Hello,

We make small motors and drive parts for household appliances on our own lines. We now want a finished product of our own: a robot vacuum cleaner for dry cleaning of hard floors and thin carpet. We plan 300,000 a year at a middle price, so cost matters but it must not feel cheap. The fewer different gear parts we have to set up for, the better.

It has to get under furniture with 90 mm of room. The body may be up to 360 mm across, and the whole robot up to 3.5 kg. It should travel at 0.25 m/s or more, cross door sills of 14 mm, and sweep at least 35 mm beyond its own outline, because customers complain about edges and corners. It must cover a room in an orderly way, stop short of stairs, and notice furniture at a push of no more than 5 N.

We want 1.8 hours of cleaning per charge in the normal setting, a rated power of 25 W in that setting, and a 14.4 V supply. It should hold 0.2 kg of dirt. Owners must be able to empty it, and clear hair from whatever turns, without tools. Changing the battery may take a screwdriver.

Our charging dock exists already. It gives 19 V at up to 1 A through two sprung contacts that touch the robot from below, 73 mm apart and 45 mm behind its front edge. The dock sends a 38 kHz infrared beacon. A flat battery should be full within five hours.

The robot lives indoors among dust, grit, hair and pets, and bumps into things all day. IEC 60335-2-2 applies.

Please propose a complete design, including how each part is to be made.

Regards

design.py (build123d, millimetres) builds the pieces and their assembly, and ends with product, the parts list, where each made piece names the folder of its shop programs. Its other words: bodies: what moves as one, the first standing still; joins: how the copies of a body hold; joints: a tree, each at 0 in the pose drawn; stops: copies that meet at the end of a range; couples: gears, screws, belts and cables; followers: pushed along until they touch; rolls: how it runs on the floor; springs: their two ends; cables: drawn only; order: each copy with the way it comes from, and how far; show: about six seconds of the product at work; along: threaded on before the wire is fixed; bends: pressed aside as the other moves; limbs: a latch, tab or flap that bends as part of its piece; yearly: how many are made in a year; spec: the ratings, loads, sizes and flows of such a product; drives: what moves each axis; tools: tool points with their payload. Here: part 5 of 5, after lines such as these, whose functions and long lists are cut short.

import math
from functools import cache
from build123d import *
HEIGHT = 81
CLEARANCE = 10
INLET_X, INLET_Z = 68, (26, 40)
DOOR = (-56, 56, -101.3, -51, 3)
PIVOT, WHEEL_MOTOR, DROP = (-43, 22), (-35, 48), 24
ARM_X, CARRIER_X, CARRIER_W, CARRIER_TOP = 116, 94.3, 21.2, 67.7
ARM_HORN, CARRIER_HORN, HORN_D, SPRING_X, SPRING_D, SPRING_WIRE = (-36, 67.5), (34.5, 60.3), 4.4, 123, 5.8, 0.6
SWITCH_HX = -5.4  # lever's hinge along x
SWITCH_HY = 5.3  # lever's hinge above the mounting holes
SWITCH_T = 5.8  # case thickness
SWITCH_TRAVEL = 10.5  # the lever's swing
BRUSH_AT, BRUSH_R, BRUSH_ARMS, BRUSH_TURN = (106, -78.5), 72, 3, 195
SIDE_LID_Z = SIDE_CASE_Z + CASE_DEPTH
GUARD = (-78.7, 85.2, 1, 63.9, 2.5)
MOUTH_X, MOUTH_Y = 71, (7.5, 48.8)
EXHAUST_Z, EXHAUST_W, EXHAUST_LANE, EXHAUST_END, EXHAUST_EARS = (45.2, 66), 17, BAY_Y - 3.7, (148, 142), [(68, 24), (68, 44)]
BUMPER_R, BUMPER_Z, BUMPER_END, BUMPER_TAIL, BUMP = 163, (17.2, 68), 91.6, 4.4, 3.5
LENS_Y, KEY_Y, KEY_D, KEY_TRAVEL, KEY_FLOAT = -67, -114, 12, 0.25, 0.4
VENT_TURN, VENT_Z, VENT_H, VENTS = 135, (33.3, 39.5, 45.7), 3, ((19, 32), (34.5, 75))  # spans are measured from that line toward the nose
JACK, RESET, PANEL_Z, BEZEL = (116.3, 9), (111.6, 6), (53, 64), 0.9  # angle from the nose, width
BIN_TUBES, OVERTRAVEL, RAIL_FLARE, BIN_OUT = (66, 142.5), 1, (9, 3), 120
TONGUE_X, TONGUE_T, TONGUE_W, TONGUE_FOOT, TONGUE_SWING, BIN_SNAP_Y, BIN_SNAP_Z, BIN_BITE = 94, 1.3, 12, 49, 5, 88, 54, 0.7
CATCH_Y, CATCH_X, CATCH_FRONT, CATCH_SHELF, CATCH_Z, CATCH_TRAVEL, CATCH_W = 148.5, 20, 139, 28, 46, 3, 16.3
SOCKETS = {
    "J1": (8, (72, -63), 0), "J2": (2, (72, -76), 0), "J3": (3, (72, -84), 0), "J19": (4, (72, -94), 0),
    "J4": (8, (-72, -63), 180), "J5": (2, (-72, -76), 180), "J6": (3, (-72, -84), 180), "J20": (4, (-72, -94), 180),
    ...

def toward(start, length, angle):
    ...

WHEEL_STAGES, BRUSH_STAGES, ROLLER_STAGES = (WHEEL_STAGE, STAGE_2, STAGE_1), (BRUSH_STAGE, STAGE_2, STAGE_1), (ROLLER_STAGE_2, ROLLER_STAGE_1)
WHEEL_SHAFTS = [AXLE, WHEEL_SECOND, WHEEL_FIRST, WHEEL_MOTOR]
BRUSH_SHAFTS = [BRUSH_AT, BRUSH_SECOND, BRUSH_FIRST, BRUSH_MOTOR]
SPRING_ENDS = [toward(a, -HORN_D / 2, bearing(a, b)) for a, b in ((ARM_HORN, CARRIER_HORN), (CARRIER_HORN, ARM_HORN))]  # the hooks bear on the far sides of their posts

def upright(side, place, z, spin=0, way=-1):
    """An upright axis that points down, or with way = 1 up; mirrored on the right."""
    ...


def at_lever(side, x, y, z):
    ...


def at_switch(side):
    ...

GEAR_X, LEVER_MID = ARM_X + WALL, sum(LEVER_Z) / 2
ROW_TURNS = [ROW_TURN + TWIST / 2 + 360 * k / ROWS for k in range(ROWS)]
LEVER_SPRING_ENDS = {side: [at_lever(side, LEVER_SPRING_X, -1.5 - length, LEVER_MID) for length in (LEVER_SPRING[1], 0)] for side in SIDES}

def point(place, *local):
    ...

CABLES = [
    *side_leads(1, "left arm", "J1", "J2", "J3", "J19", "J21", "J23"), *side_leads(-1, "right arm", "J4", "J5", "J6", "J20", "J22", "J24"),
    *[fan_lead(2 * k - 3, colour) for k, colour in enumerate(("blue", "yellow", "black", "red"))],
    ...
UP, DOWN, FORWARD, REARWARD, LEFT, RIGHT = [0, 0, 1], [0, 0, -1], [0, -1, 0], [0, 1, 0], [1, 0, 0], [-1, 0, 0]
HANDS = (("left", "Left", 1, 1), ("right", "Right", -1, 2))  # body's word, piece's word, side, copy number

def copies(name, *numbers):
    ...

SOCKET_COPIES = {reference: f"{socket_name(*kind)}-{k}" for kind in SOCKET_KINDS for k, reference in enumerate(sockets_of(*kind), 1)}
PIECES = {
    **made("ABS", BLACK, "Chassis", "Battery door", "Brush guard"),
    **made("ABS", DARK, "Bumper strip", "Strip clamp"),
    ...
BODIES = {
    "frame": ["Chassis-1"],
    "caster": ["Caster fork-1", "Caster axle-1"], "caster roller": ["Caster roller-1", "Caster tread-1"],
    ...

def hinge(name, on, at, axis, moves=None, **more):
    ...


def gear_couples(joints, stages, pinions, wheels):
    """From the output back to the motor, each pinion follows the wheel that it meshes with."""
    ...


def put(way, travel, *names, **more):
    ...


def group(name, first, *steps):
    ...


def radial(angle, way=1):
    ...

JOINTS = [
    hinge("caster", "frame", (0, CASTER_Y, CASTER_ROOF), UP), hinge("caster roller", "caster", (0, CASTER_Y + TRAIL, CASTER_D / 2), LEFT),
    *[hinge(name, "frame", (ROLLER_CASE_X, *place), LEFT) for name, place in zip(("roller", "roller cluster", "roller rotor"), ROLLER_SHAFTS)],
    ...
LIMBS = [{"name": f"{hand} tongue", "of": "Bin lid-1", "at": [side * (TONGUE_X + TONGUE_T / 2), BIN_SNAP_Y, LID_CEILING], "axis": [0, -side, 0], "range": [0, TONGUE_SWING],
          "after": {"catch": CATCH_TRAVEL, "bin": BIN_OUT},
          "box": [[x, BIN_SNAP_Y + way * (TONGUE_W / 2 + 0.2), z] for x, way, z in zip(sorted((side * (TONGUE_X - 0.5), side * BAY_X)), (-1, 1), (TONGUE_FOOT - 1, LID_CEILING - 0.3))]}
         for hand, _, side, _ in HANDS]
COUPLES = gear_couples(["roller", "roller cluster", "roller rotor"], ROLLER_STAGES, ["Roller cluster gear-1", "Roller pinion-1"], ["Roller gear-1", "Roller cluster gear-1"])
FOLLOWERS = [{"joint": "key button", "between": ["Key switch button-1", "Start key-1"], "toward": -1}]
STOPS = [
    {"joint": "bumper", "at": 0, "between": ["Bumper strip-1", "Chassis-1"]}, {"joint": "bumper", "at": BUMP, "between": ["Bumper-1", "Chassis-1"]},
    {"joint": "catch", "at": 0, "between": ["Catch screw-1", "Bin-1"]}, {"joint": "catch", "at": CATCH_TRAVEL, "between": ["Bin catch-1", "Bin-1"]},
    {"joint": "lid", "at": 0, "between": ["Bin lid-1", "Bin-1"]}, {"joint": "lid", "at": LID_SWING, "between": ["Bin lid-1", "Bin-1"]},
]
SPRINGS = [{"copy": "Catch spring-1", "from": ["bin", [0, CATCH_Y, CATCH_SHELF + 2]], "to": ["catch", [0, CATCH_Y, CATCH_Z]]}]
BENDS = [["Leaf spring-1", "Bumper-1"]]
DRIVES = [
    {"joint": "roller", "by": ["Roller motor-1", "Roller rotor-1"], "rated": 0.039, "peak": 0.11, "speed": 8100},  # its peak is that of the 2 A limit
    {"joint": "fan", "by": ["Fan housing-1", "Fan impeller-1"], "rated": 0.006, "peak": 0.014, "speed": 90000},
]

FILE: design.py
JOINS = [
    ["Battery socket-1", "Chassis-1", "snap"], ["Speaker-1", "Chassis-1", "glue"], ["Power switch-1", "Chassis-1", "snap"], ["Caster sensor-1", "Chassis-1", "snap"],
    ["Switch hood-1", "Chassis-1", "glue"], ["Switch trim-1", "Switch hood-1", "glue"],  # cyanoacrylate, which holds on both ABS and chrome
    *[[copy, "Chassis-1", "stake"] for copy in copies("Charging pad", 1, 2)],
    *[[copy, "Chassis-1", "snap"] for copy in copies("Cliff sensor", *range(1, 7))],
    ["Caster stem-1", "Chassis-1", "snap"], ["Caster axle-1", "Caster fork-1", "press"], ["Caster tread-1", "Caster roller-1", "overmould"],
    ["Roller bush-1", "Roller gear case-1", "press"], ["Roller gear pin-1", "Roller gear case-1", "press"], ["Roller gear pin-1", "Roller gear cover-1", "press"],
    ["Roller pinion-1", "Roller rotor-1", "press"],
    ["Roller gear-1", "Roller shaft-1", "press"], ["Roller drive end-1", "Roller core-1", "weld"], ["Roller idle end-1", "Roller core-1", "weld"], ["Idle pin-1", "Roller idle end-1", "press"],
    ["Felt washer-1", "Roller idle end-1", "glue"], ["Felt washer-2", "Roller drive end-1", "glue"],
    ["Roller blade-1", "Roller core-1", "overmould"], *[[copy, "Roller core-1", "press"] for copy in copies("Bristle row", 1, 2, 3, 4)],
    ["Brush guard-1", "Chassis-1", "snap"], *[[copy, "Fan housing-1", "snap"] for copy in copies("Fan grommet", 1, 2, 3)],
    ["Suction duct lid-1", "Suction duct-1", "weld"], ["Exhaust duct lid-1", "Exhaust duct-1", "weld"], ["Fan gasket-1", "Suction duct-1", "glue"], ["Bay gasket-1", "Chassis-1", "glue"],
    ["Duct gasket-1", "Chassis-1", "glue"], ["Exhaust gasket-1", "Fan housing-1", "glue"], ["Filter seal-1", "Bin lid-1", "glue"],
    *[[copy, "Roller motor-1", "glue"] for copy in copies("Motor screw", 5, 6)],  # threadlocker
    ["Battery plug-1", "Battery socket-1", "press"],
    *[join for name in SOCKET_COPIES.values() for join in ([f"Socket {name}", "Main board-1", "solder"], [f"Plug {name}", f"Socket {name}", "press"])],
    ["Top glass-1", "Top shell-1", "glue"], ["Camera window-1", "Top shell-1", "glue"], ["Key switch-1", "Key board-1", "solder"],
    ["Charge socket-1", "Top shell-1", "snap"], ["Reset key-1", "Top shell-1", "snap"],
    ["Bumper window-1", "Bumper-1", "glue"], ["Bumper cap-1", "Bumper-1", "weld"], ["Bumper cap-1", "Bumper window-1", "glue"], ["Bumper rubber-1", "Bumper-1", "glue"],
    ["Leaf spring-1", "Chassis-1", "snap"], ["Filter frame-1", "Bin lid-1", "snap"],
    *[[copy, "Bin-1", "glue"] for copy in copies("Lid pin", 1, 2)],  # a press fit would craze the polycarbonate
]
MODULES, FITTING = [], []

for hand, Hand, side, n in HANDS:
    arm, wheel, brush, lever = (f"{hand} {word}" for word in ("arm", "wheel", "brush", "lever"))
    case, cover, carrier, side_case, lid = (f"{Hand} {word}-1" for word in ("arm case", "arm cover", "carrier", "side case", "side lid"))
    one = lambda name: f"{name}-{n}"
    two = lambda name, skip=0: copies(name, 2 * n - 1 + skip, 2 * n + skip)
    three = lambda name: copies(name, 3 * n - 2, 3 * n - 1, 3 * n)
    other = lambda name: f"{name}-{n + 2}"  # the side brush's copy of a shared gear
    out, inward = [side, 0, 0], [-side, 0, 0]
    wheel_train, brush_train = ([name, f"{name} second gear", f"{name} first gear", f"{name} rotor"] for name in (wheel, brush))
    BODIES[arm] = [case, cover, one("Pivot pin"), one("Wheel motor"), one("Encoder board"), *three("Arm screw"), *two("Motor screw"), *two("Gear pin"), *two("Axle bush")]
    BODIES.update(zip(wheel_train, ([one("Wheel"), one("Tyre"), one("Wheel axle"), one("Axle gear")], [one("Second gear")], [one("First gear")], [one("Wheel rotor"), one("Motor pinion"), one("Encoder magnet")])))
    BODIES.update(zip(brush_train, ([one("Brush hub"), one("Brush gear"), *three("Tuft")], [other("Second gear")], [other("First gear")], [one("Brush rotor"), other("Motor pinion")])))
    BODIES.update({lever: [one("Bump lever")], f"{hand} drop lever": [one("Drop lever")]})
    JOINTS += [
        hinge(f"{hand} suspension", "frame", (side * ARM_X, *PIVOT), RIGHT, arm, range=[0, DROP], lifted=True),
        *[hinge(name, arm, (side * GEAR_X, *place), LEFT) for name, place in zip(wheel_train, WHEEL_SHAFTS)],
        *[hinge(name, "frame", (side * x, y, SIDE_LID_Z), [0, 0, -side]) for name, (x, y) in zip(brush_train, BRUSH_SHAFTS)],
        hinge(lever, "frame", at_lever(side, 0, 0, LEVER_MID), [0, 0, -side], range=[0, 7]),
        hinge(f"{hand} drop lever", "frame", point(at_switch(side), SWITCH_HX, SWITCH_HY, SWITCH_T / 2), LEFT, range=[0, SWITCH_TRAVEL]),
    ]
    COUPLES += gear_couples(wheel_train, WHEEL_STAGES, map(one, ("Second gear", "First gear", "Motor pinion")), map(one, ("Axle gear", "Second gear", "First gear")))
    COUPLES += gear_couples(brush_train, BRUSH_STAGES, map(other, ("Second gear", "First gear", "Motor pinion")), [one("Brush gear"), other("Second gear"), other("First gear")])
    FOLLOWERS += [{"joint": lever, "between": [one("Bump lever"), "Bumper-1"], "toward": -1}, {"joint": f"{hand} drop lever", "between": [one("Drop lever"), one("Wheel motor")], "toward": -1}]
    STOPS += [{"joint": f"{hand} suspension", "at": angle, "between": [case, carrier]} for angle in (0, DROP)]
    SPRINGS += [
        {"copy": one("Wheel spring"), "from": [arm, [side * SPRING_X, *SPRING_ENDS[0]]], "to": ["frame", [side * SPRING_X, *SPRING_ENDS[1]]]},
        {"copy": one("Lever spring"), "from": ["frame", LEVER_SPRING_ENDS[side][0]], "to": [lever, LEVER_SPRING_ENDS[side][1]]},
    ]
    BENDS += [[tuft, piece] for tuft in three("Tuft") for piece in (case, cover, one("Tyre"))]
    DRIVES += [
        {"joint": wheel, "by": [one("Wheel motor"), one("Wheel rotor")], "rated": 0.12, "peak": 0.6, "speed": 510},
        {"joint": brush, "by": [one("Brush motor"), one("Brush rotor")], "rated": 0.04, "peak": 0.2, "speed": 840},
    ]
    JOINS += [
        *[[copy, case, "press"] for copy in two("Axle bush")],
        *[[copy, wall, "press"] for skip, wall in ((0, case), (4, side_case)) for copy in two("Gear pin", skip)],
        [one("Motor pinion"), one("Wheel rotor"), "press"], [other("Motor pinion"), one("Brush rotor"), "press"],
        [one("Wheel axle"), one("Axle gear"), "press"], [one("Wheel"), one("Wheel axle"), "press"], [one("Tyre"), one("Wheel"), "glue"],
        *[[copy, one(motor), "glue"] for motor, name in (("Wheel motor", "Motor screw"), ("Brush motor", "Brush motor screw")) for copy in two(name)],  # threadlocker
        [one("Pivot pin"), case, "press"], [one("Light barrier"), lid, "snap"],
        [one("Brush hub"), one("Brush gear"), "snap"], *[[one("Brush hub"), tuft, "overmould"] for tuft in three("Tuft")],
        [f"{Hand} rear window-1", "Top shell-1", "glue"],
    ]
    MODULES += [
        group(wheel, one("Wheel"), put(out, 25, one("Tyre"))),
        group(arm, case, put(inward, 10, two("Axle bush")[0]), put(out, 20, two("Axle bush")[1]), put(out, 20, *two("Gear pin")),
              put(inward, 20, *map(one, ("Wheel motor", "Wheel rotor", "Encoder board", "Encoder magnet"))), put(out, 20, *two("Motor screw")),
              *[put(out, 20, one(name)) for name in ("Motor pinion", "First gear", "Second gear", "Axle gear")], put(out, 40, one("Wheel axle")),
              put(inward, 25, f"@{wheel}"), put(out, 10, cover), put(out, 15, *three("Arm screw"))),
        group(f"{wheel} module", carrier, put(out, 60, f"@{arm}"), put(inward, 45, one("Pivot pin")), put(UP, 15, one("Wheel spring")),
              put(inward, 25, *map(one, ("Drop switch", "Drop lever", "Drop terminals"))), put(inward, 20, one("Switch screw"))),
        group(f"{brush} lid", lid, put(UP, 15, one("Brush motor"), one("Brush rotor")), put(DOWN, 10, *two("Brush motor screw")), put(DOWN, 10, other("Motor pinion")),
              put(UP, 15, one("Light barrier"))),
        group(f"{brush} gears", side_case, put(UP, 20, *two("Gear pin", 4)), put(UP, 35, one("Brush gear")), put(UP, 20, other("Second gear")), put(UP, 20, other("First gear"))),
        group(brush, one("Brush hub"), *[put(point(upright(side, (0, 0), 0, BRUSH_TURN + 360 * k / BRUSH_ARMS, 1), 1, 0, 0), 15, tuft) for k, tuft in enumerate(three("Tuft"))]),
    ]
    FITTING += [
        put(UP, 70, f"@{brush} gears"), put(UP, 50, f"@{brush} lid"), put(UP, 50, *three("Side case screw")),
        put(UP, 40, one("Bump lever")), put(UP, 40, one("Lever screw")), put(UP, 40, one("Lever spring")),
        put(UP, 80, f"@{wheel} module"), put(UP, 60, *three("Carrier screw")),
    ]

ROLLER_SHIFT = 4.6

ORDER = [
    *MODULES,
    group("switch hood", "Switch hood-1", put(DOWN, 10, "Switch trim-1")),
    group("caster roller", "Caster roller-1", put(LEFT, 25, "Caster tread-1")),
    group("caster", "Caster fork-1", put(DOWN, 55, "Caster stem-1"), put(RIGHT, 10, "Stem clip-1"), put(DOWN, 30, "@caster roller"), put(LEFT, 45, "Caster axle-1")),
    group("roller drive", "Roller gear case-1", put(LEFT, 15, "Roller bush-1"), put(RIGHT, 20, "Roller gear pin-1"), put(LEFT, 20, "Roller motor-1", "Roller rotor-1"),
          put(RIGHT, 15, *copies("Motor screw", 5, 6)), put(LEFT, 20, "Roller shaft-1"), *[put(RIGHT, 15, f"Roller {name}-1") for name in ("gear", "cluster gear", "pinion", "gear cover")],
          put(RIGHT, 12, *copies("Cover screw", 1, 2, 3))),
    group("chamber", "Brush chamber-1", put(RIGHT, 50, "@roller drive"), put(LEFT, 15, *copies("Drive screw", 1, 2))),
    group("roller", "Roller core-1", put(LEFT, 140, "Roller blade-1"), *[put([0, *toward((0, 0), 1, turn)], 25, f"Bristle row-{k + 1}") for k, turn in enumerate(ROW_TURNS)],
          put(RIGHT, 12, "Roller drive end-1"), put(LEFT, 12, "Roller idle end-1"), put(LEFT, 10, "Felt washer-1"), put(RIGHT, 10, "Felt washer-2"),
          put(LEFT, 20, "Idle pin-1"), put(LEFT, 10, "Bearing cap-1")),
    group("guard", "Brush guard-1", put(DOWN, 15, "Floor strip-1"), put(DOWN, 15, "Strip clamp-1"), put(DOWN, 12, *copies("Clamp screw", 1, 2, 3, 4))),
    group("fan", ["Fan housing-1", "Fan impeller-1"], put(DOWN, 10, *copies("Fan grommet", 1, 2, 3)), put(LEFT, 10, "Exhaust gasket-1")),
    group("suction duct", "Suction duct-1", put(UP, 10, "Suction duct lid-1"), put(DOWN, 10, "Fan gasket-1")),
    group("exhaust duct", "Exhaust duct-1", put(UP, 20, "Exhaust duct lid-1")),
    group("main board", "Main board-1", put(UP, 10, *[f"Socket {name}" for name in SOCKET_COPIES.values()])),
    group("key board", "Key board-1", put(UP, 10, "Key switch-1", "Key switch button-1")),
    group("top", "Top shell-1", put(DOWN, 20, "@key board"), put(DOWN, 20, "Camera board-1", "Camera lens-1", "Camera heat spreader-1"), put(DOWN, 15, *copies("Top screw", 1, 2, 3, 4)),
          put(UP, 12, "Start key-1"), put(UP, 10, "Camera window-1"), put(UP, 10, "Top glass-1"),
          *[{"put": [f"{Hand} rear window-1"], "path": [radial(side * VENT_TURN, -2.7), [0, 0, -50]]} for _, Hand, side, _ in HANDS],
          put(radial(-JACK[0]), 20, "Charge socket-1"), put(radial(-RESET[0]), 20, "Reset key-1")),
    group("bumper cap", "Bumper cap-1", put(DOWN, 15, *copies("Obstacle sensor", *range(1, 6)))),
    group("bumper", "Bumper-1", put(UP, 30, "Bumper window-1"), put(UP, 25, "@bumper cap"), put(FORWARD, 30, "Bumper rubber-1")),
    group("filter", "Filter frame-1", put(UP, 20, "Filter mesh-1"), put(UP, 20, "Filter sponge-1"), put(UP, 20, "Fine filter-1")),
    group("bin lid", "Bin lid-1", put(DOWN, 25, "Filter seal-1"), put(DOWN, 25, "@filter")),
    group("bin", "Bin-1", put(UP, 35, "Catch spring-1"), put(UP, 40, "Bin catch-1"), put(DOWN, 30, "Catch screw-1"), put(UP, 40, "@bin lid"),
          put(LEFT, 10, "Lid pin-1"), put(RIGHT, 10, "Lid pin-2")),
    {"put": ["Chassis-1"]},
    put(DOWN, 20, *copies("Charging pad", 1, 2)),
    *[put(DOWN, 30, f"Cliff sensor-{k}", f"Cliff lens-{k}") for k in range(1, 7)],
    put(DOWN, 35, "Power switch-1", "Power button-1"), put(DOWN, 25, "@switch hood"), put(UP, 65, "Speaker-1", "Caster sensor-1", *copies("Rear sensor", 1, 2)),
    put(DOWN, 45, "Battery socket-1"), put(FORWARD, 10, "Duct gasket-1"),
    put(UP, 75, "@chamber"), put(UP, 60, *copies("Chamber screw", 1, 2, 3)), put(DOWN, 20, "Chamber screw-4"),
    *FITTING,
    put(UP, 60, "@fan"), put(UP, 60, *copies("Fan screw", 1, 2, 3)),
    # Each duct is lowered clear of its gasket, and then pushed onto it
    {"put": ["@exhaust duct"], "path": [[1.3, 0, 0], [0, 0, 50]]}, {"put": ["@suction duct"], "path": [[0, -1.5, 1], [0, 0, 25]]},
    put(UP, 30, *copies("Duct screw", 1, 2, 3, 4)), put(REARWARD, 50, "Bay gasket-1"),
    put(UP, 45, "Leaf spring-1"), put(UP, 20, "@main board"), put(UP, 25, *copies("Board screw", 1, 2, 3, 4)),
    put(FORWARD, 180, "@bumper"), put(DOWN, 25, "Bumper strip-1"), put(DOWN, 20, *copies("Strip screw", *range(1, 8))),
    # For the plugs of camera, keys and charge socket, the top shell is held up on their long leads
    *[put([*toward((0, 0), 1, SOCKETS[reference][2]), 0], 6, f"Plug {name}") for reference, name in SOCKET_COPIES.items()],
    put(REARWARD, 100, "@bin"),  # on the line it goes in last, its hook ducking under the top shell
    put(UP, 60, "@top"), put(DOWN, 65, *copies("Shell screw", *range(1, 9))),
    put(DOWN, 55, "@caster"), put(DOWN, 35, "Battery plug-1"), put(DOWN, 55, "Battery-1"),
    {"put": ["Battery door-1"], "turn": {"at": [0, DOOR[3], CLEARANCE], "axis": LEFT, "angle": 25}, "path": [[0, -1.3, 0], [0, 0, -25]]},
    put(DOWN, 20, *copies("Door screw", 1, 2)),
    {"put": ["@roller"], "path": [[ROLLER_SHIFT, 0, 0], [0, 0, -45]]},
    {"put": ["@guard"], "turn": {"at": [0, GUARD[3], CLEARANCE], "axis": LEFT, "angle": 25}, "path": [[0, -3, -2], [0, 0, -30]]},
    put(DOWN, 20, "@left brush"), put(DOWN, 20, "@right brush"),
]


def cleaning(turns, distance):
    return {"roll": distance, "left brush": 360 * turns, "right brush": 360 * turns, "roller": 1440 * turns, "fan": 2880 * turns}


product = {
    "name": "Robot vacuum cleaner",
    "yearly": 300000,
    "pieces": PIECES, "bodies": BODIES, "joins": JOINS, "joints": JOINTS, "stops": STOPS, "couples": COUPLES, "followers": FOLLOWERS, "limbs": LIMBS,
    "springs": SPRINGS, "bends": BENDS, "drives": DRIVES, "cables": CABLES, "order": ORDER,
    "rolls": {"along": FORWARD, "wheels": [["left wheel", "Tyre-1"], ["right wheel", "Tyre-2"], ["caster roller", "Caster tread-1"]]},
    "tools": [{"on": "Bin-1", "at": [0, 105, 25], "payload_kg": 0.2}],
    "show": [
        {"move": {"start key": KEY_TRAVEL}, "seconds": 0.2},
        {"move": {"start key": 0, **cleaning(3, 300)}, "seconds": 1.9, "steady": True},
        {"move": {"bumper": BUMP}, "seconds": 0.3},
        {"move": {"bumper": 0, **cleaning(5, 150)}, "seconds": 1.2, "steady": True},
        {"move": {"catch": CATCH_TRAVEL}, "seconds": 0.3},
        {"move": {"bin": BIN_OUT}, "seconds": 0.7},
        {"move": {"left tongue": TONGUE_SWING, "right tongue": TONGUE_SWING}, "seconds": 0.1},
        {"move": {"lid": 100}, "seconds": 0.5},
        {"move": {"lid": 0}, "seconds": 0.4},
        {"move": {"left tongue": 0, "right tongue": 0}, "seconds": 0.1},
        {"move": {"bin": 0}, "seconds": 0.5},
        {"move": {"catch": 0}, "seconds": 0.2},
    ],
    "spec": {"size": [326, 325, HEIGHT], "grams": 3100, "volts": 14.4, "watts": 25, "run_hours": 1.8,
             "loads": [{"joint": "left wheel", "newton_metres": 0.6}, {"joint": "left brush", "newton_metres": 0.2}, {"joint": "roller", "newton_metres": 0.11}],
             "flows": [{"of": "air", "in": [0, MOUTH_Y[1] + 6, sum(INLET_Z) / 2], "out": [136, EXHAUST_LANE - EXHAUST_W / 2, VENT_Z[1]], "bore": 5}]},
}
